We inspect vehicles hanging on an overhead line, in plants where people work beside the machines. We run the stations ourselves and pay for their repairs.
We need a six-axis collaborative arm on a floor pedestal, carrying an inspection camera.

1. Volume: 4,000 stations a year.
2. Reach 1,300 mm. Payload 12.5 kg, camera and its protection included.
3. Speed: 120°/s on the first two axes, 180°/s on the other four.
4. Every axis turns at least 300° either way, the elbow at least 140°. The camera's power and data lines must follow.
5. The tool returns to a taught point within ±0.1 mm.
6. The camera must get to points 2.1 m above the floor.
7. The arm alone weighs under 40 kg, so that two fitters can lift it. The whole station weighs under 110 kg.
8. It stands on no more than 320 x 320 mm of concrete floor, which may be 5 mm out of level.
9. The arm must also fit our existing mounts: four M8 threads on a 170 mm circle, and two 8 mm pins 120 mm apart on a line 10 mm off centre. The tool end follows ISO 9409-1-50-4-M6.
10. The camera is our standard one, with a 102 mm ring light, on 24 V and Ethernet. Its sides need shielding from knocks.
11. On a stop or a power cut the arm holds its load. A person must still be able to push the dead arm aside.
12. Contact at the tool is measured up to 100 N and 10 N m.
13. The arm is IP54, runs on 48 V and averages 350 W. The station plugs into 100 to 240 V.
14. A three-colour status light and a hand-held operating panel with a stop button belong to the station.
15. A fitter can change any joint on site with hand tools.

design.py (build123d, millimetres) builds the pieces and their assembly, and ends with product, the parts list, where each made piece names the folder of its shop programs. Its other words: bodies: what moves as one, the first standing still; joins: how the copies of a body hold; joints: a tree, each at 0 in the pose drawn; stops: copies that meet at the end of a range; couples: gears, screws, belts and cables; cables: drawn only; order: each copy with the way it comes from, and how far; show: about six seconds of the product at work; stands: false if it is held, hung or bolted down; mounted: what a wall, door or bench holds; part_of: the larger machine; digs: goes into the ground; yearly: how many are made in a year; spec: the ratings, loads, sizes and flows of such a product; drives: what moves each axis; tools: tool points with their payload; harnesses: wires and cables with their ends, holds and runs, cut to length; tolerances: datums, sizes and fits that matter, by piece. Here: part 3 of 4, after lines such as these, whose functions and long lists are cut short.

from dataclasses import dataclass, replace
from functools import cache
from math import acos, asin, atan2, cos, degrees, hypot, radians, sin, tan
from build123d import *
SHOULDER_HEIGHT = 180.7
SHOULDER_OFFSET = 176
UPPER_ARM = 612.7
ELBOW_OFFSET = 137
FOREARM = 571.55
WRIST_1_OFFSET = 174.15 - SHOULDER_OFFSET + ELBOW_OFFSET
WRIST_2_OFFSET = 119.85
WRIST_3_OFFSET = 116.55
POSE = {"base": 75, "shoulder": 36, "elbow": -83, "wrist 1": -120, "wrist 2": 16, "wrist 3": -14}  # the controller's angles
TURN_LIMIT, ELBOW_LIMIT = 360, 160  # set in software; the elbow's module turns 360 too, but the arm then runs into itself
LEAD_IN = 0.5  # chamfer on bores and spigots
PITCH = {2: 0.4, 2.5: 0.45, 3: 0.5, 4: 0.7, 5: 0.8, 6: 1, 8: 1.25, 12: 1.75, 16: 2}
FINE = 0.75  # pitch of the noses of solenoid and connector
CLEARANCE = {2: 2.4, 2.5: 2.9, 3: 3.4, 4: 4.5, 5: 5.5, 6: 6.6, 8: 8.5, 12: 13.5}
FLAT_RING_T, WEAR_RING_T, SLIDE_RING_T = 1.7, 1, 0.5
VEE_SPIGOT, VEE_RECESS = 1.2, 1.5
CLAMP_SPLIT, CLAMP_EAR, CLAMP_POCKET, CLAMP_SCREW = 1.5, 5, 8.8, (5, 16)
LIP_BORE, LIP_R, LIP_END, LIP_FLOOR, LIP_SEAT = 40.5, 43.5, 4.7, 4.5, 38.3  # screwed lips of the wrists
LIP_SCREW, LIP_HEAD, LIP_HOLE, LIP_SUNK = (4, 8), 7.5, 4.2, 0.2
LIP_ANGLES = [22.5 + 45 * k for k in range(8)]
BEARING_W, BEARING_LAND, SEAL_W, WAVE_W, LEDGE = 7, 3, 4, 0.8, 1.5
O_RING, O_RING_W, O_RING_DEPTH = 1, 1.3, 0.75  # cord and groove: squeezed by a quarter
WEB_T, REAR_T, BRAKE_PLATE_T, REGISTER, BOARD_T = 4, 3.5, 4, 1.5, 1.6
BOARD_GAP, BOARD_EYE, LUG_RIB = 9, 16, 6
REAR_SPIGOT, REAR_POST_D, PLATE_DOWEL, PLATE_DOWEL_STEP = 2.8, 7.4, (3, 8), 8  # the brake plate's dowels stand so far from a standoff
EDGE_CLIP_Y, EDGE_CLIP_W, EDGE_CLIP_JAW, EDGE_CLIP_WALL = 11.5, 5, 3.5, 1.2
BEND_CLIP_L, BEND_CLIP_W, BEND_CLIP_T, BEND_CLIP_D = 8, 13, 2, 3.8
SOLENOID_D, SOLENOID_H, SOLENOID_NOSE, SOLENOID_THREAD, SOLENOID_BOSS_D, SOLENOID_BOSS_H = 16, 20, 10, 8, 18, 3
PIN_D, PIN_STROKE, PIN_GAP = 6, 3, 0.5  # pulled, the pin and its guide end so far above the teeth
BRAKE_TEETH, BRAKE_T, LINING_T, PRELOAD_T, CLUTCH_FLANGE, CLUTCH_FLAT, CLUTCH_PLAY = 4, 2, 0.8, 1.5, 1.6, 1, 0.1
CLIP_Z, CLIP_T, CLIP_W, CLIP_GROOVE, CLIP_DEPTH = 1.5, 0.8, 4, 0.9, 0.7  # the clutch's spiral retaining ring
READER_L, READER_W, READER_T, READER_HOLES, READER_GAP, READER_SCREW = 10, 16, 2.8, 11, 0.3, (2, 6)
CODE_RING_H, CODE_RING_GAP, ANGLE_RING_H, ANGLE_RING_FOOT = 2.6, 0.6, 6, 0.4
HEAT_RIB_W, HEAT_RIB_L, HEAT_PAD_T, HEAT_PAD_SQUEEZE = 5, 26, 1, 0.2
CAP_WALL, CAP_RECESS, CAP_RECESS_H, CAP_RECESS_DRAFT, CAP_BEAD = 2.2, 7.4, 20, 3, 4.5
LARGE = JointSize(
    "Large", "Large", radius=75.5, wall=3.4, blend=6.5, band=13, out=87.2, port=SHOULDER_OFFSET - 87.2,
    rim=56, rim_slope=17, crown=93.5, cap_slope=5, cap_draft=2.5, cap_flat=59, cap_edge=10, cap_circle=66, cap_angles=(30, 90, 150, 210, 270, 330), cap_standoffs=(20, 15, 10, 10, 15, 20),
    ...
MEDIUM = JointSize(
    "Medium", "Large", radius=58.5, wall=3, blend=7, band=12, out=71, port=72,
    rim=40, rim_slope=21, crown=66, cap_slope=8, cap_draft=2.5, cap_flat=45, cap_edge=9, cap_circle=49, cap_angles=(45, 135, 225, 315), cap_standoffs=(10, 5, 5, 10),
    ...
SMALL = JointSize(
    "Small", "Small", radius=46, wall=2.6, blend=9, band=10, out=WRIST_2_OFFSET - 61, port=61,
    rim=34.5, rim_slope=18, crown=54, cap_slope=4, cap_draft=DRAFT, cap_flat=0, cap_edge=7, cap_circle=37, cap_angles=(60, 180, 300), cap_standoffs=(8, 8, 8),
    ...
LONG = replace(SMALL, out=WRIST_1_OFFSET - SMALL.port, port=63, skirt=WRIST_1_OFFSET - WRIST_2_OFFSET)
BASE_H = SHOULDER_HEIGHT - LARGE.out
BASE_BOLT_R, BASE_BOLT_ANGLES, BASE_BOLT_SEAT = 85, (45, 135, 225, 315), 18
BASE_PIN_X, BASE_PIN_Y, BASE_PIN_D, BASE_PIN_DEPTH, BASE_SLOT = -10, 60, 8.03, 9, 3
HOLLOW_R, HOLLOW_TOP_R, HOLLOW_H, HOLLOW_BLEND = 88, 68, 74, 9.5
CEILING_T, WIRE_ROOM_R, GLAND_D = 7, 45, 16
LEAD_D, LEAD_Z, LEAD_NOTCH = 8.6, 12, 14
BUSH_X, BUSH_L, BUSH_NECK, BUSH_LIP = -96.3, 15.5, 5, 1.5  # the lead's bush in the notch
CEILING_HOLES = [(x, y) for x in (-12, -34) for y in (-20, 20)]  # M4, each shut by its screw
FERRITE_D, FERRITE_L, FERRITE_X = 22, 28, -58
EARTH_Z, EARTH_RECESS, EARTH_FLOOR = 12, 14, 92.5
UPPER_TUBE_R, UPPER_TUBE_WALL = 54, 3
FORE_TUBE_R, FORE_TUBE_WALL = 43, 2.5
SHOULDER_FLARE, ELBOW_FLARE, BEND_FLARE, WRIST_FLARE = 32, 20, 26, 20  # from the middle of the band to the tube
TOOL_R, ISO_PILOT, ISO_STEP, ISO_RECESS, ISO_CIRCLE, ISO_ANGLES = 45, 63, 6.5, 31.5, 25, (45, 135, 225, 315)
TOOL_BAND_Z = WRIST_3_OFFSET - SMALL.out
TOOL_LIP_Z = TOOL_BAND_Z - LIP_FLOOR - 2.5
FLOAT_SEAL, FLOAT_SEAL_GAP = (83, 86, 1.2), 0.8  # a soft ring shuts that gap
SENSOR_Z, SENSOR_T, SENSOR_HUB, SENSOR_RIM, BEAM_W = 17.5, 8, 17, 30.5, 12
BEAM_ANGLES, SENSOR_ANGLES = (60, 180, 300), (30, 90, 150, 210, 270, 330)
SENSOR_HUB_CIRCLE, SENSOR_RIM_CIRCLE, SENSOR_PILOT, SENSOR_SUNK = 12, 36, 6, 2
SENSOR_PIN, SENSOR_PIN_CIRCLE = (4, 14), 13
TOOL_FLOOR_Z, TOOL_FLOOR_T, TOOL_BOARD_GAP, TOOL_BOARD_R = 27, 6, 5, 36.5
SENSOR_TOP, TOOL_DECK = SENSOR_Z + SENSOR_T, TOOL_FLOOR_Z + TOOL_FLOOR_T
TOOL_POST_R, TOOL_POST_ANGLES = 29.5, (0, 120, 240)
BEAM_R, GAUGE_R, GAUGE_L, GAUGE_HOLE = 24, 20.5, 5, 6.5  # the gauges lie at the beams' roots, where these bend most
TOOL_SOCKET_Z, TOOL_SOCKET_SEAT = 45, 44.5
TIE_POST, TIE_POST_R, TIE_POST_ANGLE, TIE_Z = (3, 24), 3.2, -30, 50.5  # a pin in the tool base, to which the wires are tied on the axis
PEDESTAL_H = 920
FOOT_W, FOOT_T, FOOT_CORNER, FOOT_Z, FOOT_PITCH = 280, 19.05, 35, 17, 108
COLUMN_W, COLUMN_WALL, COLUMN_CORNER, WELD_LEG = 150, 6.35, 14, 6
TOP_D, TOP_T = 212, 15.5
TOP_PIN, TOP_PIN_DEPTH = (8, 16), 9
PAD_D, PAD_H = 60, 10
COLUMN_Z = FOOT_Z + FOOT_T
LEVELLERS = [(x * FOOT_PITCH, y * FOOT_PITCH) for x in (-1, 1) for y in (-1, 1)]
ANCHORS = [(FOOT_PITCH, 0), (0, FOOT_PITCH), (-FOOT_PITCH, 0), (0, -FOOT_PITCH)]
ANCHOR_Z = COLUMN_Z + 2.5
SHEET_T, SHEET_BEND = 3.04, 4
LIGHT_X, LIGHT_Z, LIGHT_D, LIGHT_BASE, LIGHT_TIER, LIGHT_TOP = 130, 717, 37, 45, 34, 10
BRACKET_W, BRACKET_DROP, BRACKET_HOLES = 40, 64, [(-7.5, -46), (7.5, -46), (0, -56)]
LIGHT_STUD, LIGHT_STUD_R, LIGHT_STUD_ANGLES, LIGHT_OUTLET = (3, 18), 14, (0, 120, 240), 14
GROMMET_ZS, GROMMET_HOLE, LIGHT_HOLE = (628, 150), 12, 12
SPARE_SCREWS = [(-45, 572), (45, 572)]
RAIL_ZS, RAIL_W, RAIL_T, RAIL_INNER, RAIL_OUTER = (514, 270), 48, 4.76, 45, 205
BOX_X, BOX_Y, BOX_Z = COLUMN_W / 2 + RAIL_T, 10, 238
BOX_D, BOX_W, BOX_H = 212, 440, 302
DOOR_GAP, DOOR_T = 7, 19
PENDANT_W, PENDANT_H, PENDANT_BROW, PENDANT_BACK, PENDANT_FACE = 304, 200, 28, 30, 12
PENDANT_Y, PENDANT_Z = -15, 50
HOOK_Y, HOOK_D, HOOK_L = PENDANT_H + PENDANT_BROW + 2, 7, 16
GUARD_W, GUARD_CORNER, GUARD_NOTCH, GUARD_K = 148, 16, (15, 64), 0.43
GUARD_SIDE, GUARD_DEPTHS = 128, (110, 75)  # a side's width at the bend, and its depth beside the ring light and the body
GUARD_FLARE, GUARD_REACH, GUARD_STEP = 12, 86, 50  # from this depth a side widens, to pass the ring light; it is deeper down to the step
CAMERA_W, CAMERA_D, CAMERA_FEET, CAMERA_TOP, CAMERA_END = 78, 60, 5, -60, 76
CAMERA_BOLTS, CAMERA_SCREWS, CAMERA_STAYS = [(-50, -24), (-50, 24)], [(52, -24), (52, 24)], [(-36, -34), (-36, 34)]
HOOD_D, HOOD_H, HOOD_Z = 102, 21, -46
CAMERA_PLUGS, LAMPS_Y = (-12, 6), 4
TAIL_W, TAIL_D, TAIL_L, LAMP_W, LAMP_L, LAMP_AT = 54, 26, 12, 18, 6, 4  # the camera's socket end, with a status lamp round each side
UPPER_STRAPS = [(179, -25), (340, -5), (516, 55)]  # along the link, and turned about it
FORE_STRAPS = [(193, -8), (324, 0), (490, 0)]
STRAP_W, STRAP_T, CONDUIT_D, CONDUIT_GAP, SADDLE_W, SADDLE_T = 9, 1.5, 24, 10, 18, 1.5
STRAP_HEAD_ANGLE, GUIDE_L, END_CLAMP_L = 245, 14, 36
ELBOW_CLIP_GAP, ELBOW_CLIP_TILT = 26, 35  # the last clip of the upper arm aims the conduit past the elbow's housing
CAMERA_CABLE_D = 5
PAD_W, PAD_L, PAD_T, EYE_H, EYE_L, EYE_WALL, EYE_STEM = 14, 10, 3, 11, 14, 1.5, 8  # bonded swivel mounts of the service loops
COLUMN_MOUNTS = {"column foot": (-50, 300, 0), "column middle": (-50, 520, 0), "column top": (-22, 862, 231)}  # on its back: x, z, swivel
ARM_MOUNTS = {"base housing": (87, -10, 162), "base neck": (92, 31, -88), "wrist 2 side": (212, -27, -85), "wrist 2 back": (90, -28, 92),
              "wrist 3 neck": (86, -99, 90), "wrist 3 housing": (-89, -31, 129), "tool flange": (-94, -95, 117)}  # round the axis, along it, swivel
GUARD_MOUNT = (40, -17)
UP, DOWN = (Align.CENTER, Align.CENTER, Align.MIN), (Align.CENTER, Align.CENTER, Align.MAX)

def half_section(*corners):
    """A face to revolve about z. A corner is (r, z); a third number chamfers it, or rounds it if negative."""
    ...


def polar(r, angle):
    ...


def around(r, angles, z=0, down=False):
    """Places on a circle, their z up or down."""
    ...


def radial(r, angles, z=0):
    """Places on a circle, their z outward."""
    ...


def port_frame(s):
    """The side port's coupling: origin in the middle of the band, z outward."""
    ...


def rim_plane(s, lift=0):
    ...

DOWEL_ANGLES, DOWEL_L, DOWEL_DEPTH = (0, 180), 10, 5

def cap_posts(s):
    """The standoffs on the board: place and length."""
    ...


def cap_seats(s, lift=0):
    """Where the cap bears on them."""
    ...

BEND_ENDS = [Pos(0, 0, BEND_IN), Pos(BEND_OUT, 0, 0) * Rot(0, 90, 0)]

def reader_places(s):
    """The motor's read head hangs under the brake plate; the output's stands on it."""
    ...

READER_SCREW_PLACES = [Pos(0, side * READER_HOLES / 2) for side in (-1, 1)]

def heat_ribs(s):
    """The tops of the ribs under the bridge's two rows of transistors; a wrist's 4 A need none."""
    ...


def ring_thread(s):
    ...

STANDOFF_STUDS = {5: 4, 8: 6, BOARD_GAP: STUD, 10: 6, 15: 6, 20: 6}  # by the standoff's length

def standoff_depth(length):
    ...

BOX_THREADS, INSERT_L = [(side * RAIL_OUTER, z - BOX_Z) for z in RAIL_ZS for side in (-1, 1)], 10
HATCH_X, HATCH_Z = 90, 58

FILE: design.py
# ================================================================ camera and conduit straps
def guard_side_outline():
    """A side of the guard, (x, depth): past the bend it widens beyond the ring light, and it is deeper there."""
    x, deep, low = GUARD_SIDE / 2, *GUARD_DEPTHS
    return [(-x, GUARD_FLARE, -4), (-GUARD_REACH, GUARD_FLARE + GUARD_REACH - x, -4), (-GUARD_REACH, deep, -4),
            (-GUARD_STEP, deep, -4), (deep - low - GUARD_STEP, low, -4), (x, low, -4)]


GUARD_FLAT = GUARD_W / 2 - SHEET_BEND - SHEET_T  # where the bends begin
GUARD_BEND = radians(90) * (SHEET_BEND + GUARD_K * SHEET_T)  # a bend's width in the blank
GUARD_RUN = GUARD_CORNER * sin(acos(1 - (GUARD_W - GUARD_SIDE) / 2 / GUARD_CORNER))  # a corner's arc starts so far ahead of the bend's end, and meets the side there


def guard_middle():
    """The back with its notch and holes, and both bends laid flat."""
    with BuildSketch() as sketch:
        RectangleRounded(GUARD_W, 2 * (GUARD_FLAT + GUARD_BEND - GUARD_RUN + GUARD_CORNER), GUARD_CORNER)
        with Locations((-GUARD_W / 2, 0)):
            RectangleRounded(2 * GUARD_NOTCH[0], GUARD_NOTCH[1], 5, mode=Mode.SUBTRACT)
        with Locations(*[polar(ISO_CIRCLE, angle) for angle in ISO_ANGLES], *CAMERA_BOLTS):
            Circle(CLEARANCE[6] / 2, mode=Mode.SUBTRACT)
        with Locations(*CAMERA_SCREWS):
            Circle(CLEARANCE[5] / 2, mode=Mode.SUBTRACT)
        with Locations(*CAMERA_STAYS):
            Circle(CLEARANCE[4] / 2, mode=Mode.SUBTRACT)
        with Locations((ISO_CIRCLE, 0)):
            Circle(3.15, mode=Mode.SUBTRACT)
    return sketch.face()


def make_camera_guard():
    outside = SHEET_BEND + SHEET_T
    with BuildPart() as guard:
        with BuildSketch(Plane.XZ.offset(-GUARD_FLAT)):
            Rectangle(GUARD_W, SHEET_T, align=(Align.CENTER, Align.MAX))
        revolve(axis=Axis((0, GUARD_FLAT, -outside), (-1, 0, 0)), revolution_arc=90)
        for angle in range(0, 91, 10):  # the back's round corners run on through the bend
            drop = GUARD_CORNER * (1 - cos(asin((GUARD_RUN - GUARD_BEND * angle / 90) / GUARD_CORNER)))
            with BuildSketch(Pos(0, GUARD_FLAT, -outside) * Rot(angle, 0, 0)):
                with Locations((0, SHEET_BEND + SHEET_T / 2)):
                    Rectangle(GUARD_W - 2 * drop, 1.5 * SHEET_T)
        loft(mode=Mode.INTERSECT)
        side = half_section((-GUARD_SIDE / 2, -outside), *[(x, -depth, r) for x, depth, r in guard_side_outline()], (GUARD_SIDE / 2, -outside))
        extrude(Pos(0, GUARD_W / 2, 0) * side, amount=SHEET_T, dir=(0, -1, 0))
        mirror(about=Plane.XZ)
        with BuildSketch():
            add(guard_middle())
            Rectangle(GUARD_W, 2 * GUARD_FLAT, mode=Mode.INTERSECT)
        extrude(amount=-SHEET_T)
    return guard.part


CAMERA_BACK = -SHEET_T - CAMERA_FEET
CAMERA_PLUG_Z = CAMERA_BACK - 20
CAMERA_TAIL = Pos(CAMERA_END, LAMPS_Y, CAMERA_PLUG_Z) * Plane.YZ.location
CAMERA_LAMPS = [CAMERA_TAIL * Pos(0, 0, LAMP_AT) * Rot(0, 0, angle) for angle in (0, 180)]
CAMERA_THREADS = [(x, y, d) for holes, d in ((CAMERA_BOLTS, 6), (CAMERA_SCREWS, 5), (CAMERA_STAYS, 4)) for x, y in holes]


def make_camera():
    """Looks up, along -x."""
    with BuildPart() as camera:
        with BuildSketch(Plane.YZ.offset(CAMERA_TOP)):
            with Locations((0, CAMERA_BACK - CAMERA_D / 2)):
                RectangleRounded(CAMERA_W, CAMERA_D, 2)
        extrude(amount=CAMERA_END - CAMERA_TOP)
        with BuildSketch(CAMERA_TAIL):
            RectangleRounded(TAIL_W, TAIL_D, 4)
        extrude(amount=TAIL_L)
        add([at * make_camera_lamps() for at in CAMERA_LAMPS], mode=Mode.SUBTRACT)
        for x, y, d in CAMERA_THREADS:
            with Locations((x, y, -SHEET_T)):
                Cylinder(d, CAMERA_FEET + 3, align=DOWN)
                Hole(d / 2, INSERT_L)
    return camera.part


def make_camera_hood():
    """Ring light round the lens."""
    with BuildPart() as hood:
        revolve(half_section((0, 0), (HOOD_D / 2, 0, -2), (HOOD_D / 2, HOOD_H, -2), (HOOD_D / 2 - 5, HOOD_H), (24, 12), (24, HOOD_H - 2), (20, HOOD_H - 2), (20, 14), (0, 15)))
    return hood.part


def make_camera_lamps():
    with BuildPart() as lamps:
        with BuildSketch():
            RectangleRounded(TAIL_W, TAIL_D, 4)
        extrude(amount=LAMP_L)
        split(bisect_by=Plane.YZ.offset(TAIL_W / 2 - LAMP_W), keep=Keep.TOP)
    return lamps.part


def strap_loop(tube_r, grown=0):
    """What a band encloses: the tube, and toward +x the saddle of the conduit's clip."""
    r, x, y = tube_r + grown, tube_r + SADDLE_T + grown, SADDLE_W / 2 + grown / 5
    leave = degrees(atan2(y, x) + acos(r / hypot(x, y)))
    with BuildSketch() as sketch:
        with BuildLine():
            Polyline(polar(r, -leave), (x, -y), (x, y), polar(r, leave))
            ThreePointArc(polar(r, leave), (-r, 0), polar(r, -leave))
        make_face()
    return sketch.face()


def make_strap(tube_r):
    with BuildPart() as strap:
        extrude(strap_loop(tube_r, STRAP_T) - strap_loop(tube_r), amount=STRAP_W / 2, both=True)
        with Locations(*radial(tube_r + 0.1, [STRAP_HEAD_ANGLE])):
            Box(STRAP_W + 3, 9, 3 * STRAP_T, align=UP)
            with Locations((0, 0, STRAP_T)):
                Box(STRAP_W, 9, 1, align=UP, mode=Mode.SUBTRACT)
    return strap.part


def conduit_eye(tube_r, gap=CONDUIT_GAP, tilt=0):
    return Pos(tube_r + gap + CONDUIT_D / 2, 0) * Rot(0, tilt, 0)

def make_conduit_clip(tube_r, length, gap=CONDUIT_GAP, tilt=0):
    """A hinged eye on a saddle, through which the band runs; z along the tube."""
    band = make_strap(tube_r)
    with BuildPart() as clip:
        with Locations((tube_r + gap / 2, 0)):
            Box(gap + 4, SADDLE_W, STRAP_W + 6)
        with Locations(conduit_eye(tube_r, gap, tilt)):
            Cylinder(CONDUIT_D / 2 + 2.5, length)
            Hole(CONDUIT_D / 2)
        Hole(tube_r)
        add(band, mode=Mode.SUBTRACT)
    return clip.part


def make_mount_pad(seat_r=None):
    """The bonded foot of a cable mount, hollowed to a round seat; x away from the seat, z along its axis."""
    with BuildPart() as pad:
        with BuildSketch(Plane.YZ):
            RectangleRounded(PAD_W, PAD_L, 4)
        extrude(amount=PAD_T, both=bool(seat_r))
        if seat_r:
            with Locations((-seat_r, 0)):
                Cylinder(seat_r, PAD_L, mode=Mode.SUBTRACT)
    return pad.part


def make_mount_eye():
    """Grips both camera cables; its stem is locked in the pad at the angle set. z along the cables."""
    with BuildPart() as eye:
        Cylinder(CAMERA_CABLE_D + EYE_WALL, EYE_L)
        with BuildSketch(Plane.YZ):
            Circle(EYE_STEM / 2)
        extrude(amount=PAD_T - EYE_H)
        Hole(CAMERA_CABLE_D)
    return eye.part


FLOOR = Pos(0, 0, 0)
TOP = Pos(0, 0, PEDESTAL_H)
OUT_1 = TOP * Pos(0, 0, SHOULDER_HEIGHT)  # OUT_n turns with joint n's output flange, JOINT_n with its housing
JOINT_1 = OUT_1 * Rot(0, 0, POSE["base"])
OUT_2 = JOINT_1 * Pos(SHOULDER_OFFSET, 0, 0) * Rot(0, 90, 0)
JOINT_2 = OUT_2 * Rot(0, 0, POSE["shoulder"] - 90)
JOINT_3 = JOINT_2 * Pos(UPPER_ARM, 0, 0) * Rot(0, 0, 180)
OUT_3 = JOINT_3 * Rot(0, 0, POSE["elbow"] + 180)
BEND = OUT_3 * Pos(0, 0, -ELBOW_OFFSET)
JOINT_4 = BEND * Pos(FOREARM, 0, 0) * Rot(0, 180, 0)
OUT_4 = JOINT_4 * Rot(0, 0, 90 - POSE["wrist 1"])
JOINT_5 = OUT_4 * Pos(0, 0, -WRIST_1_OFFSET) * Rot(0, -90, 0)
OUT_5 = JOINT_5 * Rot(0, 0, 180 - POSE["wrist 2"])
JOINT_6 = OUT_5 * Pos(0, 0, -WRIST_2_OFFSET) * Rot(0, -90, 0)
OUT_6 = JOINT_6 * Rot(0, 0, -POSE["wrist 3"])
TOOL = OUT_6 * Pos(0, 0, -WRIST_3_OFFSET)
BOX = Pos(BOX_X, BOX_Y, BOX_Z)
DOOR = BOX * Pos(BOX_D + DOOR_GAP + DOOR_T, 0, 0)
PENDANT = DOOR * Pos(0, PENDANT_Y, PENDANT_Z) * Plane.YZ.location

# ================================================================ parts list
GREY, BLUE, DARK, RUBBER = "#77756f paint", "#8fb0c8 plastic", "#34383b paint", "black rubber"
SILVER, STEEL, ZINC, BLACK = "anodised aluminium", "steel", "zinc steel", "black plastic"
WROUGHT, DIE_CAST, MILD = "aluminium 6061-T6", "aluminium A380", "mild steel S235"
pieces = {}


def made(name, material, finish, **more):
    pieces[name] = {"folder": name.lower().replace(" ", "_"), "material": material, "finish": finish, **more}


def bought(name, what, finish=None, grams=None, **more):
    pieces[name] = {"bought": what, **({"finish": finish} if finish else {}), **({"grams": grams} if grams else {}), **more}
    return name


def thread(d, start, end, male=False, pitch=None):
    return {"male": male, "d": d, "pitch": pitch or PITCH[d], "from": list(start), "to": list(end)}


def screw(d, length, standard="ISO4762"):
    kind = {"ISO4762": "Screw", "ISO7380": "Button screw", "ISO4017": "Bolt", "ISO10642": "Sunk screw"}[standard]
    return bought(f"{kind} M{d}x{length}", f"{standard} M{d}x{length}", "blackened steel" if standard == "ISO4762" else "stainless steel")


def dowel(d, length):
    return bought(f"Dowel {d}x{length}", f"ISO2338 {d}x{length}")


def o_ring(r):
    return bought(f"O-ring {2 * r - O_RING:g}x{O_RING}", f"ORING {2 * r - O_RING:g}x{O_RING}", RUBBER, material="rubber NBR")


def standoff(length):
    threads = [thread(3, (0, 0, 0), (0, 0, -STANDOFF_STUDS[length]), male=True), thread(3, (0, 0, length), (0, 0, length - standoff_depth(length)))]
    return bought(f"Standoff {length}", f"hexagon spacer M3 x {length}, male and female", ZINC, 0.4 + length / 8, material="steel", threads=threads)


# grams of flexspline, rigid ring, wave generator, outer and inner output bearing ring, stator and rotor; the motor's N m and A, rated and peak
UNITS = {LARGE: ((300, 420, 330, 900, 730, 1000, 420), "3.7 N m 15 A, peak 6 N m 25 A"),
         MEDIUM: ((120, 180, 150, 370, 300, 420, 210), "1.7 N m 10 A, peak 2.6 N m 16 A"),
         SMALL: ((55, 95, 70, 180, 140, 180, 60), "0.6 N m 4 A, peak 1.1 N m 7 A")}
BEARING_GRAMS = {2418: 4, 6702: 3.5, 6804: 18, 6805: 22, 6806: 26, 6808: 34}

for size, (grams, rating) in UNITS.items():
    n, gear = size.name, f"strain wave reducer, hat type component set, frame {size.frame}, 101:1"
    race = f"crossed roller bearing {2 * size.spline_r + 1:g} x {2 * size.race_r:g} x {size.race_t}, sealed, made to order with the gear set"
    motor = f"frameless motor {size.stator_d} x {size.stack}, 48 V, {rating}"
    made(f"{n} housing", DIE_CAST, GREY)
    made(f"{n} cap", "PP", BLUE)
    made(f"{n} gasket", "foam", RUBBER)  # closed-cell EPDM
    made(f"{n} flat ring", "rubber NBR", RUBBER)
    made(f"{n} wear ring", "PTFE", "white plastic", flexible=True)
    made(f"{n} slide ring", "PTFE", BLACK, flexible=True)  # carbon filled
    made(f"{n} output flange", "aluminium 7075-T6", "aluminium")
    made(f"{n} wire tube", WROUGHT, "aluminium")
    made(f"{n} motor shaft", "alloy steel 42CrMo4", STEEL)
    made(f"{n} rear plate", DIE_CAST, "aluminium")
    made(f"{n} brake plate", DIE_CAST, "aluminium")
    made(f"{n} drive board", "FR4", "green plastic")
    if size.clamped:
        made(f"{n} clamp half", WROUGHT, SILVER)  # always in tension, so of an alloy that stress corrosion doesn't crack
    if size.family == n:
        made(f"{n} brake hub", "alloy steel 42CrMo4", STEEL)
        made(f"{n} brake ring", "alloy steel 42CrMo4", STEEL)
        made(f"{n} preload ring", "sintered steel", STEEL)
        bought(f"{n} lining", f"dry friction washer for a torque limiter, {2 * size.hub_r} x {2 * size.lining_r} x {LINING_T}, friction 0.35", "#5a4632 plastic", 0.9, material="phenolic laminate")
        bought(f"{n} retaining ring", f"spiral retaining ring for a {2 * size.hub_r} mm shaft, {CLIP_T} thick", "blackened steel", material="spring steel", flexible=True)
        bought(f"{n} motor code ring", f"magnetic encoder ring {size.code_bore} x {2 * size.code_r}, incremental", "#4a3a32 plastic", 5, material="steel")
        bought(f"{n} output code ring", f"magnetic encoder ring {size.tube_end} x {2 * size.angle_r} x {ANGLE_RING_H}, absolute, two tracks", "#4a3a32 plastic", material="steel")
    bought(f"{n} clutch spring", f"wave spring for a {2 * size.hub_r} mm shaft, free height {size.spring[0] + size.spring[2]:g}, {size.spring[1]} N at {size.spring[0]}",
           "blackened steel", 1 + size.spring[1] / 160, material="spring steel")
    bought(f"{n} flexspline", gear, STEEL, grams[0], material="steel")
    bought(f"{n} rigid ring", gear, STEEL, grams[1], material="steel")
    bought(f"{n} wave generator", gear, STEEL, grams[2], material="steel")
    bought(f"{n} output bearing outer", race, STEEL, grams[3], material="steel")
    bought(f"{n} output bearing inner", race, STEEL, grams[4], material="steel", threads=[
        thread(size.ring_screw[0], (*polar(size.ring_circle, a), size.race_z), (*polar(size.ring_circle, a), size.race_z + ring_thread(size))) for a in size.ring_angles])
    bought(f"{n} stator", motor, "copper", grams[5], material="steel")
    bought(f"{n} rotor", motor, "nickel", grams[6], material="steel")
    for (number, bore, outside), width in ((size.front, BEARING_W), (size.rear, BEARING_W), (size.steady, BRAKE_PLATE_T)):
        what = f"BEARING {number}" if number in (6804, 6805) else f"deep groove ball bearing {number}-2Z, {bore} x {outside} x {width}"
        bought(f"Bearing {number} inner", what, STEEL, BEARING_GRAMS[number] * 0.35)
        bought(f"Bearing {number} outer", what, STEEL, BEARING_GRAMS[number] * 0.65)
    for bore, outside in (size.front_seal, size.nose_seal):
        bought(f"Lip seal {bore}x{outside}", f"shaft seal {bore} x {outside} x {SEAL_W} NBR", RUBBER, bore / 7, material="rubber NBR")
    bought(f"Wave washer {size.rear[2]}", f"wave spring washer for a {size.rear[2]} mm bearing bore, free height 2.5", "blackened steel", 1, material="spring steel")

made("Long housing", DIE_CAST, GREY)
made("Long output flange", "aluminium 7075-T6", "aluminium")
made("Elbow bend", "aluminium A356", GREY)
for name in ("Base", "Shoulder flare", "Upper tube", "Elbow flare", "Bend flare", "Forearm tube", "Wrist flare", "Tool flange"):
    made(name, WROUGHT, SILVER)
made("Tool base", WROUGHT, "aluminium")
made("Sensor body", "aluminium 7075-T6", "aluminium")
made("Tool board", "FR4", "green plastic")
for name in ("Foot plate", "Column", "Top plate"):
    made(name, MILD, DARK)
pieces["Foot plate"]["threads"] = [thread(16, (x, y, FOOT_T), (x, y, 0)) for x, y in LEVELLERS]
made("Box rail", MILD, "black paint")
made("Light bracket", MILD, "black paint")
made("Camera guard", "stainless steel 304", "stainless steel")

SOLENOID = f"locking solenoid {SOLENOID_D} x {SOLENOID_H} with a guided {PIN_D} mm pin of 58 HRC and a 2 N return spring, pulls at 48 V for 50 ms, holds at 12 V 1.5 W"
bought("Solenoid", SOLENOID, ZINC, 26, material="steel", threads=[thread(SOLENOID_NOSE, (0, 0, 0), (0, 0, -SOLENOID_THREAD), male=True, pitch=FINE)])
bought("Brake pin", SOLENOID, STEEL, 7, material="steel")
bought("Motor read head", "magnetic encoder read head, incremental, 3.3 V, with lead", BLACK, 2)
bought("Output read head", "magnetic encoder read head, absolute 19 bit, 3.3 V, with lead", BLACK, 3)
bought("Strain gauge", "silicon strain gauges on a carrier, two matched half bridges of 1000 ohm, gauge factor 140, with lead", "#c8882a plastic", 0.1)
bought("Heat pad", f"self-adhesive thermal gap pad {HEAT_RIB_L} x {HEAT_RIB_W} x {HEAT_PAD_T}, 5 W/mK", "#8d93a0 plastic", 0.4, material="silicone")
for d in (LARGE.link_d, SMALL.link_d):
    bought(f"Edge clip {d}", f"cable clip with steel claws for a {BRAKE_PLATE_T} mm edge and a {d} mm bundle", BLACK, 0.5, material="PA6")
    bought(f"Wire grip {d}", f"slit strain relief grommet for a {BOARD_EYE} mm hole and a {d} mm bundle", RUBBER, 1, material="rubber")
bought("Bend clip", f"self-adhesive cable clip {BEND_CLIP_L} x {BEND_CLIP_W} for a {BEND_CLIP_D} mm bundle", BLACK, 0.5, material="PA6")
bought("Tool socket", "M8 8-pin panel connector, sealed, 30 V 1.5 A, with leads", "nickel", 6, material="brass", threads=[thread(8, (0, 0, 0), (0, 0, -6), male=True, pitch=FINE)])
bought("Gland", "EMC cable gland M16 x 1.5 for 6 to 10 mm, with a spring contact for the screen", "nickel", 22, material="brass", threads=[thread(GLAND_D, (0, 0, 0), (0, 0, -8), male=True, pitch=1.5)])
bought("Wrist screw", "countersunk screw M4 x 8, 10.9, small head, T20", "blackened steel", 0.8, material="steel", threads=[thread(4, (0, 0, -2), (0, 0, -LIP_SCREW[1]), male=True)])
bought("Float seal", "silicone foam ring %g x %g x %g" % FLOAT_SEAL, RUBBER, 0.2, material="foam")
bought("Ferrite", f"snap-on ferrite for an {LEAD_D} mm cable", BLACK, 30, material="PA6")
bought("Lead bush", f"slit rubber cable bush for a {LEAD_NOTCH} mm notch and an {LEAD_D} mm cable", RUBBER, 3, material="rubber")
bought("Grommet", "rubber grommet for a 12 mm hole", RUBBER, 2, material="rubber")
bought("Levelling pad", "levelling pad 60 for M16", ZINC, 180, material="steel")
bought("Weld bead", f"MIG wire G3Si1, laid as a {WELD_LEG} mm fillet and coated with the pedestal", DARK, material="steel")
bought("Nut M16", "ISO4032 M16", ZINC)
bought("Washer M16", "ISO7089 M16", ZINC)
bought("Washer M12", "ISO7089 M12", ZINC)
bought("Washer M6", "ISO7089 M6", ZINC)
bought("Anchor", "concrete screw anchor 12 x 120, hexagon head", ZINC, material="steel", hosted=True)
STACK_LIGHT = "LED stack light 37 mm, red, amber and green, 24 V 2 W"
bought("Light base", STACK_LIGHT, BLACK, 60, material="ABS",
       threads=[thread(LIGHT_STUD[0], (*polar(LIGHT_STUD_R, angle), 0), (*polar(LIGHT_STUD_R, angle), -LIGHT_STUD[1]), male=True) for angle in LIGHT_STUD_ANGLES])
for name, finish in (("Green tier", "#19e05a plastic"), ("Amber tier", "#b8651b plastic"), ("Red tier", "#8a1a14 plastic"), ("Light top", BLACK)):
    bought(name, STACK_LIGHT, finish, 25, material="PC")
bought("Light nut", "ISO4032 M3", "blackened steel")
CONTROLLER = "robot control box 100-240 V with 48 V 1200 W supply and battery, and its teach pendant with a release button"
for name, finish, grams in (
        ("Cabinet", "#7d7b74 paint", 5200), ("Box carrier", ZINC, 5800), ("Door", "#7d7b74 paint", 1500), ("Box handle", BLACK, 70), ("Louvre", BLACK, 150),
        ("Rating plate", "black paint", 15), ("Door lock", BLACK, 8), ("Door seal", RUBBER, 30), ("Pendant hook", "blackened steel", 7),
        ("Pendant back", "#4b4d4f plastic", 900), ("Pendant front", BLUE, 250),
        ("Screen", "#dfe8f5 plastic", 400), ("Stop collar", "#e0a010 plastic", 5), ("Stop button", "#b3241c plastic", 25), ("Power button", "chrome", 2), ("Release button", "#2a5fa8 plastic", 2)):
    bought(name, CONTROLLER, finish, grams)
CAMERA = "smart camera with ring light, 24 V 12 W"
for name, finish, grams in (("Camera", BLACK, 664), ("Camera hood", BLACK, 180), ("Camera lamps", "#19c060 plastic", 3)):
    bought(name, CAMERA, finish, grams)
pieces["Door seal"]["material"] = "rubber"
pieces["Cabinet"]["threads"] = [thread(6, (0, y, z), (INSERT_L, y, z)) for y, z in BOX_THREADS]
pieces["Camera"]["threads"] = [thread(d, (x, y, -SHEET_T), (x, y, -SHEET_T - INSERT_L)) for x, y, d in CAMERA_THREADS]
for name, r in (("Upper", UPPER_TUBE_R), ("Forearm", FORE_TUBE_R)):
    bought(f"{name} strap", f"nylon tie strap {STRAP_W} x {STRAP_T} for a {2 * r} mm tube", BLACK, material="PA6", flexible=True)
    bought(f"{name} clip", f"hinged guide for {CONDUIT_D} mm conduit on a {2 * r} mm tube", BLACK, material="PA6")
    bought(f"{name} end clip", f"hinged clamp for {CONDUIT_D} mm conduit on a {2 * r} mm tube", BLACK, material="PA6")
bought("Elbow clip", f"raised tilting guide for {CONDUIT_D} mm conduit on a {2 * UPPER_TUBE_R} mm tube", BLACK, material="PA6")
for name in ("Flat mount pad", "Large mount pad", "Small mount pad", "Mount eye"):
    bought(name, f"swivel cable mount for a {2 * CAMERA_CABLE_D} mm bundle, on a pad for acrylic structural adhesive", BLACK, material="PA6")

# ================================================================ where each copy sits, what holds it, and when it goes in
places, joins, order = {}, [], []
bodies = {name: [] for name in ("frame", "shoulder link", "upper arm", "forearm", "wrist 1 link", "wrist 2 link", "tool")}
joints, couples, stops, drives = [], [], [], []


def point(frame, x=0, y=0, z=0):
    return [round(v, 3) for v in (frame * Pos(x, y, z)).position]


def way(frame, x=0, y=0, z=1):
    return [round(v, 6) for v in (frame * Pos(x, y, z)).position - frame.position]


def place(piece, at, body):
    """Adds a copy to a body, and gives its name."""
    places.setdefault(piece, []).append(at)
    bodies.setdefault(body, []).append(f"{piece}-{len(places[piece])}")
    return bodies[body][-1]


def put(steps, copies, side, travel):
    """Adds a step of assembly: the copies come from that side."""
    steps.append({"put": [copies] if isinstance(copies, str) else copies, "from": side, "travel": travel})
    return copies


def group(name):
    order.append({"group": name, "steps": []})
    return order[-1]["steps"]


def build_module(axis, s, frame, out, body, out_body):
    """One joint module, built on the bench with 12.9 screws and thread locker; gives the copies that drives and wires refer to."""
    n, own, rotor_body, steps = s.name, "Long" if s.skirt else s.name, f"{axis} rotor", group(f"{axis} module")
    top, bottom, far = way(frame), way(frame, z=-1), 2.6 * s.radius

    def fit(piece, side, on=body, z=0, at=None, pressed=None):
        copy = put(steps, place(piece, (at or frame) * Pos(0, 0, z), on), side, far)
        joins.extend([[copy, pressed, "press"]] if pressed else [])
        return copy

    def fit_all(piece, side, spots, on=body, at=None):
        return put(steps, [place(piece, (at or frame) * spot, on) for spot in spots], side, far)

    def fit_dowels(circle, angles, end, host):
        """Two dowels, pressed into the host: the brake's blow can't turn the plate over them, and with it the joint's zero."""
        pins = fit_all(dowel(*PLATE_DOWEL), top, around(circle, angles, end - PLATE_DOWEL[1]))
        joins.extend([pin, host, "press"] for pin in pins)

    def fit_bearing(number, z, side, on=rotor_body):
        at = frame * Pos(0, 0, z)
        return put(steps, [place(f"Bearing {number} inner", at, on), place(f"Bearing {number} outer", at, body)], side, far)

    def aside(name, first):
        """The steps of a group that is built before the module."""
        order.insert(len(order) - 1, {"group": f"{axis} {name}", "steps": [{"put": [first]}]})
        return order[-2]["steps"]

    housing = place(f"{own} housing", frame, body)
    steps.append({"put": [housing]})
    # motor
    stator = fit(f"{n} stator", top, z=s.stack_z, pressed=housing)
    front = fit_bearing(s.front[0], s.front_z, bottom)
    fit("Lip seal %dx%d" % s.front_seal, bottom, at=frame * Pos(0, 0, s.web_z + SEAL_W) * Rot(180, 0, 0), pressed=housing)
    shaft = fit(f"{n} motor shaft", bottom, rotor_body, pressed=front[0])
    rotor = fit(f"{n} rotor", top, rotor_body, s.stack_z, pressed=shaft)
    fit_dowels(s.post_circle, s.rear_dowels, s.hub_z, housing)
    rear_plate = fit(f"{n} rear plate", top)
    fit_all(screw(*s.post_screw), top, around(s.post_circle, s.post_angles, s.hub_z))
    fit_dowels(s.cap_circle, s.deck_dowels, s.deck_z + LEAD_IN, rear_plate)
    fit(f"Wave washer {s.rear[2]}", top, z=s.hub_z - BEARING_W - WAVE_W)
    rear = fit_bearing(s.rear[0], s.hub_z - BEARING_W, top)
    joins.extend([[front[1], housing, "glue"], [rear[0], shaft, "press"]])  # bonded, the front bearing takes the gear's thrust both ways
    hub = place(f"{s.family} brake hub", frame * Pos(0, 0, s.hub_z), rotor_body)
    clutch, star_body = aside("clutch", hub), f"{axis} brake ring"
    put(clutch, place(f"{s.family} lining", frame * Pos(0, 0, s.brake_z + BRAKE_T), rotor_body), bottom, 30)
    star = put(clutch, place(f"{s.family} brake ring", frame * Pos(0, 0, s.brake_z) * Rot(0, 0, 180 / BRAKE_TEETH), star_body), bottom, 30)
    lining = put(clutch, place(f"{s.family} lining", frame * Pos(0, 0, s.brake_z - LINING_T), rotor_body), bottom, 30)
    for piece, z in ((f"{s.family} preload ring", s.preload_z), (f"{n} clutch spring", s.spring_z)):
        put(clutch, place(piece, frame * Pos(0, 0, z), rotor_body), bottom, 30)
    clutch.append({"put": [place(f"{s.family} retaining ring", frame * Pos(0, 0, s.hub_z + CLIP_Z), rotor_body)], "in_place": "wound"})
    put(steps, f"@{axis} clutch", top, far)
    joins.extend([[hub, shaft, "press"], [fit(f"{s.family} motor code ring", top, rotor_body, s.code_z), hub, "glue"]])
    # gear and output: four O-rings and two lip seals keep the grease in
    sunk = O_RING_DEPTH - O_RING / 2
    fit(o_ring(s.brim_seal), bottom, z=s.web_z - sunk)
    flexspline = fit(f"{n} flexspline", bottom)
    fit(o_ring(s.brim_seal), bottom, z=s.brim_z - sunk)
    put(steps, [place(f"{n} output bearing outer", frame, body), place(f"{n} output bearing inner", out, out_body)], bottom, far)
    fit_all(screw(*s.gear_screw), bottom, around(s.gear_circle, s.gear_angles, s.brim_z - s.race_t, down=True))
    cam = fit(f"{n} wave generator", bottom, rotor_body)  # once a dial on the output bearing has shown the shaft's nose centred within 0.02
    fit_all(screw(*s.cam_screw), bottom, around(s.cam_circle, s.cam_angles, s.cam_z - s.cam_screw[1] / 2, down=True), rotor_body)
    fit(o_ring(s.ring_seal), bottom, out_body, s.race_z - sunk, out)
    ring = fit(f"{n} rigid ring", bottom, out_body, at=out)
    fit(o_ring(s.ring_seal), bottom, out_body, s.ring_z + sunk, out)
    flange = place(f"{own} output flange", out, out_body)
    output = aside("output", flange)
    tube = put(output, place(f"{n} wire tube", out, out_body), top, 30)
    seal = put(output, place("Lip seal %dx%d" % s.nose_seal, out * Pos(0, 0, s.ring_z - SEAL_W), out_body), top, far)
    joins.extend([[tube, flange, "press"], [seal, flange, "press"]])
    press_dowels(output, s, out * Pos(0, 0, -s.out), flange, out_body)
    put(steps, f"@{axis} output", bottom, far)
    fit_all(screw(*s.ring_screw), bottom, around(s.ring_circle, s.ring_angles, s.ring_z - s.flange_floor, down=True), out_body, out)
    # brake plate with the wire tube's bearing, the solenoid and the encoders, then the board
    plate, (under, above) = place(f"{n} brake plate", frame, body), reader_places(s)
    deck, screws = aside("brake plate", plate), [spot * Pos(0, 0, READER_T) for spot in READER_SCREW_PLACES]
    heads = [put(deck, place("Motor read head", frame * under, body), bottom, 20)]
    put(deck, [place(screw(*READER_SCREW), frame * under * spot, body) for spot in screws], bottom, 20)
    clip_at = frame * Pos(s.channel_x, EDGE_CLIP_Y, s.plate_z + BRAKE_PLATE_T / 2)
    clip = put(deck, place(f"Edge clip {s.link_d}", clip_at, body), way(frame, 1, 0, 0), 20)
    joins.append([clip, plate, "clamp"])
    put(steps, f"@{axis} brake plate", top, far)
    fit_all(standoff(BOARD_GAP), top, around(s.cap_circle, s.cap_angles, s.deck_z))
    joins.append([fit_bearing(s.steady[0], s.plate_z, top, out_body)[0], tube, "glue"])  # its outer ring floats in the plate
    joins.append([fit(f"{s.family} output code ring", top, out_body, s.deck_z, out), tube, "glue"])
    coil_at = frame * Pos(s.pin_x, 0, s.solenoid_z)
    solenoid, pin = put(steps, [place("Solenoid", coil_at, body), place("Brake pin", coil_at, f"{axis} brake pin")], top, far)
    heads.append(fit("Output read head", top, at=frame * above))
    fit_all(screw(*READER_SCREW), top, screws, at=frame * above)
    joins.extend([fit("Heat pad", top, at=frame * rib), plate, "glue"] for rib in heat_ribs(s))
    board = fit(f"{n} drive board", top, z=s.board_z)
    posts = put(steps, [place(standoff(length), frame * at, body) for at, length in cap_posts(s)], top, far)

    turns_housing = axis in ("base", "shoulder")
    direction = top if s.clamped else bottom
    limit, rated, peak, speed = (ELBOW_LIMIT if axis == "elbow" else TURN_LIMIT, *RATINGS[n])
    joints.append({"name": axis, "type": "hinge", "on": out_body if turns_housing else body, "moves": body if turns_housing else out_body,
                   "at": point(frame, z=s.brim_z - s.race_t / 2), "axis": direction, "range": [-limit - POSE[axis], limit - POSE[axis]]})
    joints.append({"name": rotor_body, "type": "hinge", "on": body, "moves": rotor_body, "at": point(frame, z=s.stack_z), "axis": direction})
    joints.append({"name": f"{axis} clutch", "type": "hinge", "on": rotor_body, "moves": star_body, "at": point(frame, z=s.brake_z + BRAKE_T / 2), "axis": direction,
                   "holds_by": [lining, star]})
    joints.append({"name": f"{axis} brake", "type": "slide", "on": body, "moves": f"{axis} brake pin", "at": point(coil_at), "axis": bottom,
                   "range": [0, PIN_STROKE], "holds_by": [solenoid, pin]})
    stops.extend({"joint": f"{axis} brake", "at": at, "between": [pin, solenoid]} for at in (0, PIN_STROKE))
    couples.append({"follows": rotor_body, "drive": axis, "ratio": -RATIO if turns_housing else RATIO, "between": [cam, flexspline if turns_housing else ring], "unit": True})
    drives.append({"joint": axis, "by": [stator, rotor], "rated": rated, "peak": peak, "speed": speed, "brake": True})
    return {"axis": axis, "size": s, "frame": frame, "body": body, "housing": housing, "stator": stator, "solenoid": solenoid, "heads": heads,
            "clip": {"by": clip, "at": point(clip_at, EDGE_CLIP_WALL + s.link_d / 2), "along": top}, "board": board, "last": posts[0]}


def press_dowels(steps, s, coupling, host, body):
    if s.clamped:
        pins = [place(dowel(s.dowel, DOWEL_L), coupling * at, body) for at in around(s.dowel_r, DOWEL_ANGLES, DOWEL_DEPTH - VEE_SPIGOT - DOWEL_L)]
        joins.extend([pin, host, "press"] for pin in put(steps, pins, way(coupling, z=-1), 20))


def fasten_coupling(s, coupling, body, rims, turning=False):
    """Clamp halves at 4 to 5 N m or radial screws at 3 N m, then the wear ring, the slide ring toward a module that turns there, and the rubber band."""
    if s.clamped:
        halves = [coupling * Rot(0, 0, angle) for angle in (90, 270)]
        for half in halves:
            clamp = put(order, place(f"{s.name} clamp half", half, body), way(half, 1, 0, 0), s.radius + 10)
            joins.extend([clamp, rim, "clamp"] for rim in rims)
        spots, piece = [half * Pos(CLAMP_SPLIT / 2 + CLAMP_EAR, s.clamp_y) * Rot(0, 90, 0) for half in halves], screw(*CLAMP_SCREW)
    else:
        spots, piece = [coupling * at for at in radial(LIP_R - LIP_SUNK, LIP_ANGLES)], "Wrist screw"
    for spot in spots:
        put(order, place(piece, spot, body), way(spot), 50 if s.clamped else 20)
    order.append({"put": [place(f"{s.name} wear ring", coupling, body)], "in_place": "wound"})
    if turning:
        order.append({"put": [place(f"{s.name} slide ring", coupling * Pos(0, 0, s.band / 2 - SLIDE_RING_T), body)], "in_place": "opened"})
        coupling *= Pos(0, 0, -SLIDE_RING_T / 2)
    order.append({"put": [place(f"{s.name} flat ring", coupling, body)], "in_place": "opened"})  # endless: parked on the housing, then stretched over


def weld_tube(name, body, tube, length, *ends):
    """ends: (piece, size, coupling), the tube lying length beyond the first."""
    steps = group(name)
    pipe = place(tube, ends[0][2] * Pos(0, 0, length), body)
    steps.append({"put": [pipe]})
    flares = [put(steps, place(piece, coupling, body), way(coupling, z=-1), 30) for piece, s, coupling in ends]
    joins.extend([flare, pipe, "weld"] for flare in flares)  # laser with 5356 wire, all round and through the whole wall, between centres that hold both couplings in line
    for flare, (piece, s, coupling) in zip(flares, ends):
        press_dowels(steps, s, coupling, flare, body)


RATIO = 101
RATINGS = {"Large": (280, 330, 120), "Medium": (130, 150, 180), "Small": (45, 56, 180)}  # rated and peak N m, degrees a second; at full stretch the payload takes all the rated torque
Z_UP, X_OUT = [0, 0, 1], [1, 0, 0]
WALL = Pos(COLUMN_W / 2, 0, 0) * Plane.YZ.location  # the column's +x face: x across, y up

# pedestal: MIG fillet welds all round
steps = group("pedestal")
steps.append({"put": [place("Foot plate", Pos(0, 0, FOOT_Z), "frame")]})
put(steps, place("Column", Pos(0, 0, COLUMN_Z), "frame"), Z_UP, 30)
put(steps, place("Top plate", TOP * Pos(0, 0, -TOP_T), "frame"), Z_UP, 30)
steps.append({"put": [place("Weld bead", Pos(0, 0, COLUMN_Z), "frame")], "in_place": "poured"})
joins.extend([["Column-1", "Foot plate-1", "weld"], ["Weld bead-1", "Column-1", "weld"], ["Top plate-1", "Column-1", "weld"]])
for piece, z in (("Washer M16", COLUMN_Z), ("Nut M16", COLUMN_Z + 3), (screw(16, 65, "ISO4017"), PAD_H - 4 + 65)):
    put(steps, [place(piece, Pos(x, y, z), "frame") for x, y in LEVELLERS], Z_UP, 80)
pins = put(steps, [place(dowel(*TOP_PIN), TOP * Pos(BASE_PIN_X, side * BASE_PIN_Y, -TOP_PIN_DEPTH), "frame") for side in (-1, 1)], Z_UP, 30)
joins.extend([pin, "Top plate-1", "press"] for pin in pins)
pads = [place("Levelling pad", Pos(x, y, 0), "frame") for x, y in LEVELLERS]
order.append({"put": pads})
put(order, "@pedestal", Z_UP, 30)
joins.extend([f"Bolt M16x65-{k + 1}", pad, "rests"] for k, pad in enumerate(pads))  # the anchors draw them down on the pads
for piece, z in (("Washer M12", COLUMN_Z), ("Anchor", ANCHOR_Z)):
    order.extend({"put": [place(piece, Pos(x, y, z), "frame")], "path": [[0, 0, 110], [x, y, 0]]} for x, y in ANCHORS)
anchors = bodies["frame"][-len(ANCHORS):]

# base
steps = group("base")
steps.append({"put": [place("Base", TOP, "frame")]})
put(steps, place("Gland", TOP * Pos(0, 0, HOLLOW_H) * Rot(180, 0, 0), "frame"), [0, 0, -1], 90)
put(steps, place(screw(5, 8, "ISO7380"), TOP * radial(EARTH_FLOOR, [0], EARTH_Z)[0], "frame"), X_OUT, 20)
ceiling_screws = put(steps, [place(screw(4, 6, "ISO7380"), TOP * Pos(x, y, HOLLOW_H + CEILING_T), "frame") for x, y in CEILING_HOLES], Z_UP, 30)
put(steps, place("Lead bush", TOP * Pos(BUSH_X, 0), "frame"), [0, 0, -1], 30)
FERRITE = TOP * Pos(FERRITE_X, 0, FERRITE_D / 2) * Rot(0, -90, 0)
joins.append([put(steps, place("Ferrite", FERRITE, "frame"), [0, 0, -1], 30), "Top plate-1", "rests"])
put(order, "@base", Z_UP, 30)
put(order, [place(screw(8, 30), TOP * at, "frame") for at in around(BASE_BOLT_R, BASE_BOLT_ANGLES, BASE_BOLT_SEAT)], Z_UP, 110)

# the six modules and the two tubes
modules = [build_module("base", LARGE, JOINT_1, OUT_1, "shoulder link", "frame"),
           build_module("shoulder", LARGE, JOINT_2, OUT_2, "upper arm", "shoulder link"),
           build_module("elbow", MEDIUM, JOINT_3, OUT_3, "upper arm", "forearm"),
           build_module("wrist 1", LONG, JOINT_4, OUT_4, "forearm", "wrist 1 link"),
           build_module("wrist 2", SMALL, JOINT_5, OUT_5, "wrist 1 link", "wrist 2 link"),
           build_module("wrist 3", SMALL, JOINT_6, OUT_6, "wrist 2 link", "tool")]
PORTS = [m["frame"] * port_frame(m["size"]) for m in modules]
weld_tube("upper tube", "upper arm", "Upper tube", SHOULDER_FLARE, ("Shoulder flare", LARGE, PORTS[1]), ("Elbow flare", MEDIUM, PORTS[2]))
weld_tube("forearm tube", "forearm", "Forearm tube", BEND_FLARE, ("Bend flare", MEDIUM, BEND * BEND_ENDS[1]), ("Wrist flare", SMALL, PORTS[3]))

# tool flange with its force sensor and board
steps, back = group("tool flange"), way(TOOL)
steps.append({"put": [place("Tool flange", TOOL, "tool")]})
for piece, spots in (
        ("Sensor body", [Pos(0, 0, SENSOR_Z)]), (dowel(*SENSOR_PIN), around(SENSOR_PIN_CIRCLE, DOWEL_ANGLES, SENSOR_Z)),
        ("Strain gauge", around(GAUGE_R, BEAM_ANGLES, SENSOR_TOP)), ("Float seal", [Pos(0, 0, TOOL_LIP_Z - FLOAT_SEAL_GAP)]),
        (screw(4, 12, "ISO7380"), around(SENSOR_RIM_CIRCLE, SENSOR_ANGLES, SENSOR_TOP - SENSOR_SUNK)), ("Tool base", [FLOOR]),
        (screw(4, 16, "ISO7380"), around(SENSOR_HUB_CIRCLE, SENSOR_ANGLES, TOOL_DECK)), (standoff(TOOL_BOARD_GAP), around(TOOL_POST_R, TOOL_POST_ANGLES, TOOL_DECK)),
        (dowel(*TIE_POST), around(TIE_POST_R, [TIE_POST_ANGLE], TOOL_DECK - DOWEL_DEPTH)),
        ("Tool board", [Pos(0, 0, TOOL_DECK + TOOL_BOARD_GAP)]), (screw(3, 5, "ISO7380"), around(TOOL_POST_R, TOOL_POST_ANGLES, TOOL_DECK + TOOL_BOARD_GAP + BOARD_T))):
    put(steps, [place(piece, TOOL * at, "tool") for at in spots], back, 60)
put(steps, place("Tool socket", TOOL * radial(TOOL_SOCKET_SEAT, [0], TOOL_SOCKET_Z)[0], "tool"), way(TOOL, 1, 0, 0), 20)
joins.extend([f"Strain gauge-{k}", "Sensor body-1", "glue"] for k in (1, 2, 3))
joins.extend([f"{dowel(*SENSOR_PIN)}-{k}", "Sensor body-1", "press"] for k in (1, 2))
joins.append([f"{dowel(*TIE_POST)}-1", "Tool base-1", "press"])

# the arm, from the base outward
put(order, "@base module", Z_UP, 40)
fasten_coupling(LARGE, TOP * Pos(0, 0, BASE_H), "frame", ["Base-1", "Large output flange-1"], turning=True)
put(order, "@shoulder module", way(PORTS[0]), 40)
fasten_coupling(LARGE, PORTS[0], "shoulder link", ["Large housing-1", "Large output flange-2"], turning=True)
put(order, "@upper tube", way(PORTS[1]), 40)
fasten_coupling(LARGE, PORTS[1], "upper arm", ["Large housing-2", "Shoulder flare-1"])
put(order, "@elbow module", way(PORTS[1]), 40)
fasten_coupling(MEDIUM, PORTS[2], "upper arm", ["Medium housing-1", "Elbow flare-1"])
put(order, place("Elbow bend", BEND, "forearm"), way(BEND, z=-1), 40)
fasten_coupling(MEDIUM, BEND * BEND_ENDS[0], "forearm", ["Elbow bend-1", "Medium output flange-1"], turning=True)

BEND_CLIP = BEND * BEND_ENDS[1] * Pos(0, 0, -MEDIUM.band / 2)
joins.append([put(order, place("Bend clip", BEND_CLIP, "forearm"), way(BEND_CLIP), 20), "Elbow bend-1", "glue"])
put(order, "@forearm tube", way(BEND, 1, 0, 0), 40)
fasten_coupling(MEDIUM, BEND * BEND_ENDS[1], "forearm", ["Elbow bend-1", "Bend flare-1"])
for axis, coupling, body in zip(("wrist 1", "wrist 2", "wrist 3"), PORTS[3:], ("forearm", "wrist 1 link", "wrist 2 link")):
    put(order, f"@{axis} module", way(coupling, z=-1), 40)
    fasten_coupling(SMALL, coupling, body, [], turning=body != "forearm")
put(order, "@tool flange", way(TOOL, z=-1), 40)
fasten_coupling(SMALL, TOOL * Pos(0, 0, TOOL_BAND_Z), "tool", [], turning=True)

# grips, gaskets and caps, once the wires are plugged in
for m in modules:
    s, frame, body = m["size"], m["frame"], m["body"]
    m["grip"] = put(order, place(f"Wire grip {(SMALL if s is MEDIUM else s).link_d}", frame * Pos(0, 0, s.board_z), body), way(frame), 30)
    put(order, place(f"{s.name} gasket", frame * rim_plane(s).location, body), way(frame), 60)
    put(order, place(f"{s.name} cap", frame, body), way(frame), 60)
    put(order, [place(screw(3, min(8, length), "ISO7380"), frame * at, body) for at, length in zip(cap_seats(s, CAP_WALL), s.cap_standoffs)], way(frame), 30)

# camera
front = way(TOOL, z=-1)
joins.append([put(order, place(dowel(6, 10), TOOL * Pos(ISO_CIRCLE, 0, -3.5), "tool"), front, 20), "Tool flange-1", "press"])  # m6 in H7, a tap fit
put(order, place("Camera guard", TOOL, "tool"), front, 20)
put(order, [place(screw(6, 10, "ISO7380"), TOOL * at, "tool") for at in around(ISO_CIRCLE, ISO_ANGLES, -SHEET_T, down=True)], front, 130)
put(order, [place("Camera", TOOL, "tool"), place("Camera hood", TOOL * Pos(CAMERA_TOP, 0, HOOD_Z) * Rot(0, -90, 0), "tool"),
            *[place("Camera lamps", TOOL * at, "tool") for at in CAMERA_LAMPS]], front, 130)
for piece, holes, z in (("Washer M6", CAMERA_BOLTS, 0), (screw(6, 12, "ISO4017"), CAMERA_BOLTS, 1.6), (screw(5, 10, "ISO7380"), CAMERA_SCREWS, 0), (screw(4, 10), CAMERA_STAYS, 0)):
    put(order, [place(piece, TOOL * Pos(x, y, z), "tool") for x, y in holes], back, 25)

# conduit straps
camera_holds = {}
for link, name, body, r, straps, end, odd in ((JOINT_2, "Upper", "upper arm", UPPER_TUBE_R, UPPER_STRAPS, 0, 1), (BEND, "Forearm", "forearm", FORE_TUBE_R, FORE_STRAPS, 2, 0)):
    for k, (x, turn) in enumerate(straps):
        at = link * Pos(x, 0, 0) * Plane.YZ.location * Rot(0, 0, turn)
        piece, eye = f"{name} end clip" if k == end else f"{name} clip", at * conduit_eye(r)
        if (x, turn) == UPPER_STRAPS[-1]:
            piece, eye = "Elbow clip", at * conduit_eye(r, ELBOW_CLIP_GAP, ELBOW_CLIP_TILT)
        clip = put(order, place(piece, at, body), way(at, 1, 0, 0), 20)
        strap = place(f"{name} strap", at * Rot(180 * (k != odd), 0, 0), body)  # one on each tube is put on the other way round
        order.append({"put": [strap], "in_place": "tied"})
        joins.extend([[strap, f"{name} tube-1", "tie"], [strap, clip, "tie"]])
        camera_holds[f"clip {len(camera_holds) + 1}"] = {"by": clip, "at": point(eye), "along": way(eye)}


def bond_mount(name, size, seat, swivel, host):
    """A cable mount on the host's skin; the seat's x points away from it."""
    body = next(body for body, members in bodies.items() if host in members)
    at = seat * Pos(EYE_H, 0) * Rot(-swivel, 0, 0)
    pad, eye = put(order, [place(f"{size} mount pad", seat, body), place("Mount eye", at, body)], way(seat, 1, 0, 0), 20)
    joins.append([pad, host, "glue"])
    camera_holds[name] = {"by": eye, "at": point(at), "along": way(at)}


for name, (x, z, swivel) in COLUMN_MOUNTS.items():
    bond_mount(name, "Flat", Pos(x, COLUMN_W / 2, z) * Rot(0, 0, 90), swivel, "Column-1")
for name, size, frame, r, host in (
        ("base housing", "Large", JOINT_1, LARGE.radius, "Large housing-1"), ("base neck", "Large", JOINT_1 * Rot(0, 90, 0), LARGE.port_r, "Large housing-1"),
        ("wrist 2 side", "Small", JOINT_5, SMALL.radius, "Small housing-1"), ("wrist 2 back", "Small", JOINT_5, SMALL.radius, "Small housing-1"),
        ("wrist 3 neck", "Small", JOINT_5, SMALL.port_r, "Small housing-2"), ("wrist 3 housing", "Small", JOINT_6, SMALL.radius, "Small housing-2"),
        ("tool flange", "Small", JOINT_6, TOOL_R, "Tool flange-1")):
    angle, z, swivel = ARM_MOUNTS[name]
    bond_mount(name, size, frame * Rot(0, 0, angle) * Pos(r, 0, z), swivel, host)
bond_mount("guard", "Flat", TOOL * Pos(GUARD_MOUNT[0], -GUARD_W / 2, GUARD_MOUNT[1]) * Rot(0, 0, -90), 90, "Camera guard-1")

# stack light
put(order, [place("Grommet", WALL * Pos(0, z), "frame") for z in GROMMET_ZS], X_OUT, 20)
put(order, [place(screw(4, 6, "ISO7380"), WALL * Pos(y, z), "frame") for y, z in SPARE_SCREWS], X_OUT, 20)
put(order, place("Light bracket", Pos(COLUMN_W / 2, 0, LIGHT_Z), "frame"), X_OUT, 20)
put(order, [place(screw(5, 10, "ISO7380"), WALL * Pos(y, LIGHT_Z + z, SHEET_T), "frame") for y, z in BRACKET_HOLES], X_OUT, 30)
LIGHT = Pos(LIGHT_X, 0, LIGHT_Z)
tiers = [place(piece, LIGHT * Pos(0, 0, LIGHT_BASE + k * LIGHT_TIER), "frame") for k, piece in enumerate(("Green tier", "Amber tier", "Red tier", "Light top"))]
put(order, [place("Light base", LIGHT, "frame"), *tiers], Z_UP, 20)
put(order, [place("Light nut", LIGHT * at, "frame") for at in around(LIGHT_STUD_R, LIGHT_STUD_ANGLES, -SHEET_T, down=True)], [0, 0, -1], 20)

put(order, [place("Box rail", WALL * Pos(0, z), "frame") for z in RAIL_ZS], X_OUT, 20)
put(order, [place(screw(6, 12, "ISO10642"), WALL * Pos(side * RAIL_INNER, z, RAIL_T), "frame") for z in RAIL_ZS for side in (-1, 1)], X_OUT, 20)
SIDES = [BOX * Pos(0, side * BOX_W / 2, 0) * Rot(-90 * side, 0, 0) * Rot(0, 0, 90 + 90 * side) for side in (-1, 1)]
FACE = PENDANT * Pos(0, 0, PENDANT_BACK + PENDANT_FACE)
put(order, [place(piece, at, "frame") for piece, at in (
    ("Cabinet", BOX), ("Box carrier", BOX), ("Door", DOOR), ("Box handle", BOX * Pos(BOX_D / 2, 10, BOX_H) * Rot(0, 0, 90)),
    ("Louvre", SIDES[0] * Pos(88, BOX_H - 76)), ("Louvre", SIDES[1] * Pos(-88, BOX_H - 76)), ("Rating plate", SIDES[0] * Pos(HATCH_X, HATCH_Z)),
    ("Door lock", DOOR * Pos(0, 30 - BOX_W / 2, BOX_H / 2) * Plane.YZ.location), ("Pendant back", PENDANT), ("Pendant front", PENDANT * Pos(0, 0, PENDANT_BACK)),
    ("Screen", FACE * Pos(0, PENDANT_H / 2, -4)), ("Stop collar", FACE * Pos(0, PENDANT_H + 1)), ("Stop button", FACE * Pos(0, PENDANT_H + 1, 4)),
    ("Power button", FACE * Pos(48, PENDANT_H + 1)), ("Release button", FACE * Pos(-48, PENDANT_H + 1)), ("Door seal", BOX), ("Pendant hook", PENDANT * Pos(0, HOOK_Y)))], X_OUT, 60)
put(order, [place(screw(6, 12), Pos(COLUMN_W / 2, BOX_Y + side * RAIL_OUTER, z) * Rot(0, -90, 0), "frame") for z in RAIL_ZS for side in (-1, 1)], [-1, 0, 0], 30)


# ================================================================ wiring
# Rails: 48 V from the control box's 1200 W supply, through the arm cable and from board to board, with a twisted RS-485 pair beside it. The box's electronic fuse
#   passes 15 A without end and 25 A for two seconds, and its path planner keeps the six joints together under that. An 8 A fuse on the elbow's board
#   guards the finer wires to the wrists. Each drive board makes 12 V 0.5 A for its gate drivers, and 3.3 V for logic and encoders; the tool
#   board makes 0, 12 or 24 V 0.6 A for the tool, 3.3 V, and a quiet 3 V for the gauges.
# Each joint: motor on J3 (three half bridges of 100 V 100 A with shunts), motor encoder on J4, output encoder on J5, brake solenoid on J6: its low-side switch
#   gives it 48 V 0.5 A for 50 ms to pull the pin, then holds it at a quarter of that by pulsing. A second processor, with its own regulator and transceiver,
#   watches encoders and currents, and cuts the 12 V of the gate drivers and of a second switch in the solenoid's line.
# Tool board: strain gauges on J3 to J5, the M8 tool connector on J2. Stack light and camera take 24 V from the control box.
# The stop button on the pendant slows the arm, then cuts the 48 V in the control box; the solenoids' springs then push their pins into the brake rings.
# In a power cut the box's battery feeds the 48 V until the same is done. The pendant's release button lets it feed them again for 30 s: only the base's
#   board then draws its pin, and no motor is driven.
# The control box has the mains fuse, its own earth stud and the resistor that takes the braking energy. The heat of motors and bridges leaves through the housings.
harnesses = []
COLOURS = {"+48V": "red", "+24V": "red", "VIN": "red", "+3V3": "red", "+3V0": "red", "GND": "black", "BUS_A": "white", "BUS_B": "blue"}
OTHERS = ("white", "brown", "green", "yellow", "grey", "pink", "blue", "violet")
BUS_WIRE = "AWG26 PTFE flex twisted pair"  # the two are twisted at a lay of 20 mm from plug to plug, and then laid up loosely with the supply's wires


def harness(name, after, ends, run, twisted=False, **contents):
    """From the first end along the run to the last; LENGTHS has the free lengths behind that end and behind each hold."""
    (first, last), lengths, runs = ends, iter(LENGTHS[name]), []
    for stop in (first, *run, last):
        if runs:
            runs[-1].append(stop)
        if isinstance(stop, str) and stop != last:
            runs.append([stop, next(lengths)])
    if twisted:
        runs = [{"via": via, "cover": "braid" if via[0] == "sleeve" else "twisted"} for via in runs]
    harnesses.append({"name": name, **({"after": after} if after else {}), "ends": ends, "runs": runs, **contents})


def strands(nets, size, amps):
    """Wires from end a to end b, pin for pin; a supply's wires share its current."""
    return [[net, f"a.{pin}", f"b.{pin}", f"{BUS_WIRE if 'BUS' in net else size} {COLOURS.get(net, OTHERS[pin - 1])}",
             0.05 if "BUS" in net else amps / nets.count(net)] for pin, net in enumerate(nets, 1)]


def plug(board, sockets, key, **more):
    return {"board": board, "ref": f"J{list(sockets).index(key) + 1}", **more}


def lead(copy, frame, at, out, row):
    return {"on": copy, "by": "lead", "at": point(frame, *at), "out": way(frame, *out), "row": way(frame, *row)}


def along(frame, *points):
    return [point(frame, *p) for p in points]
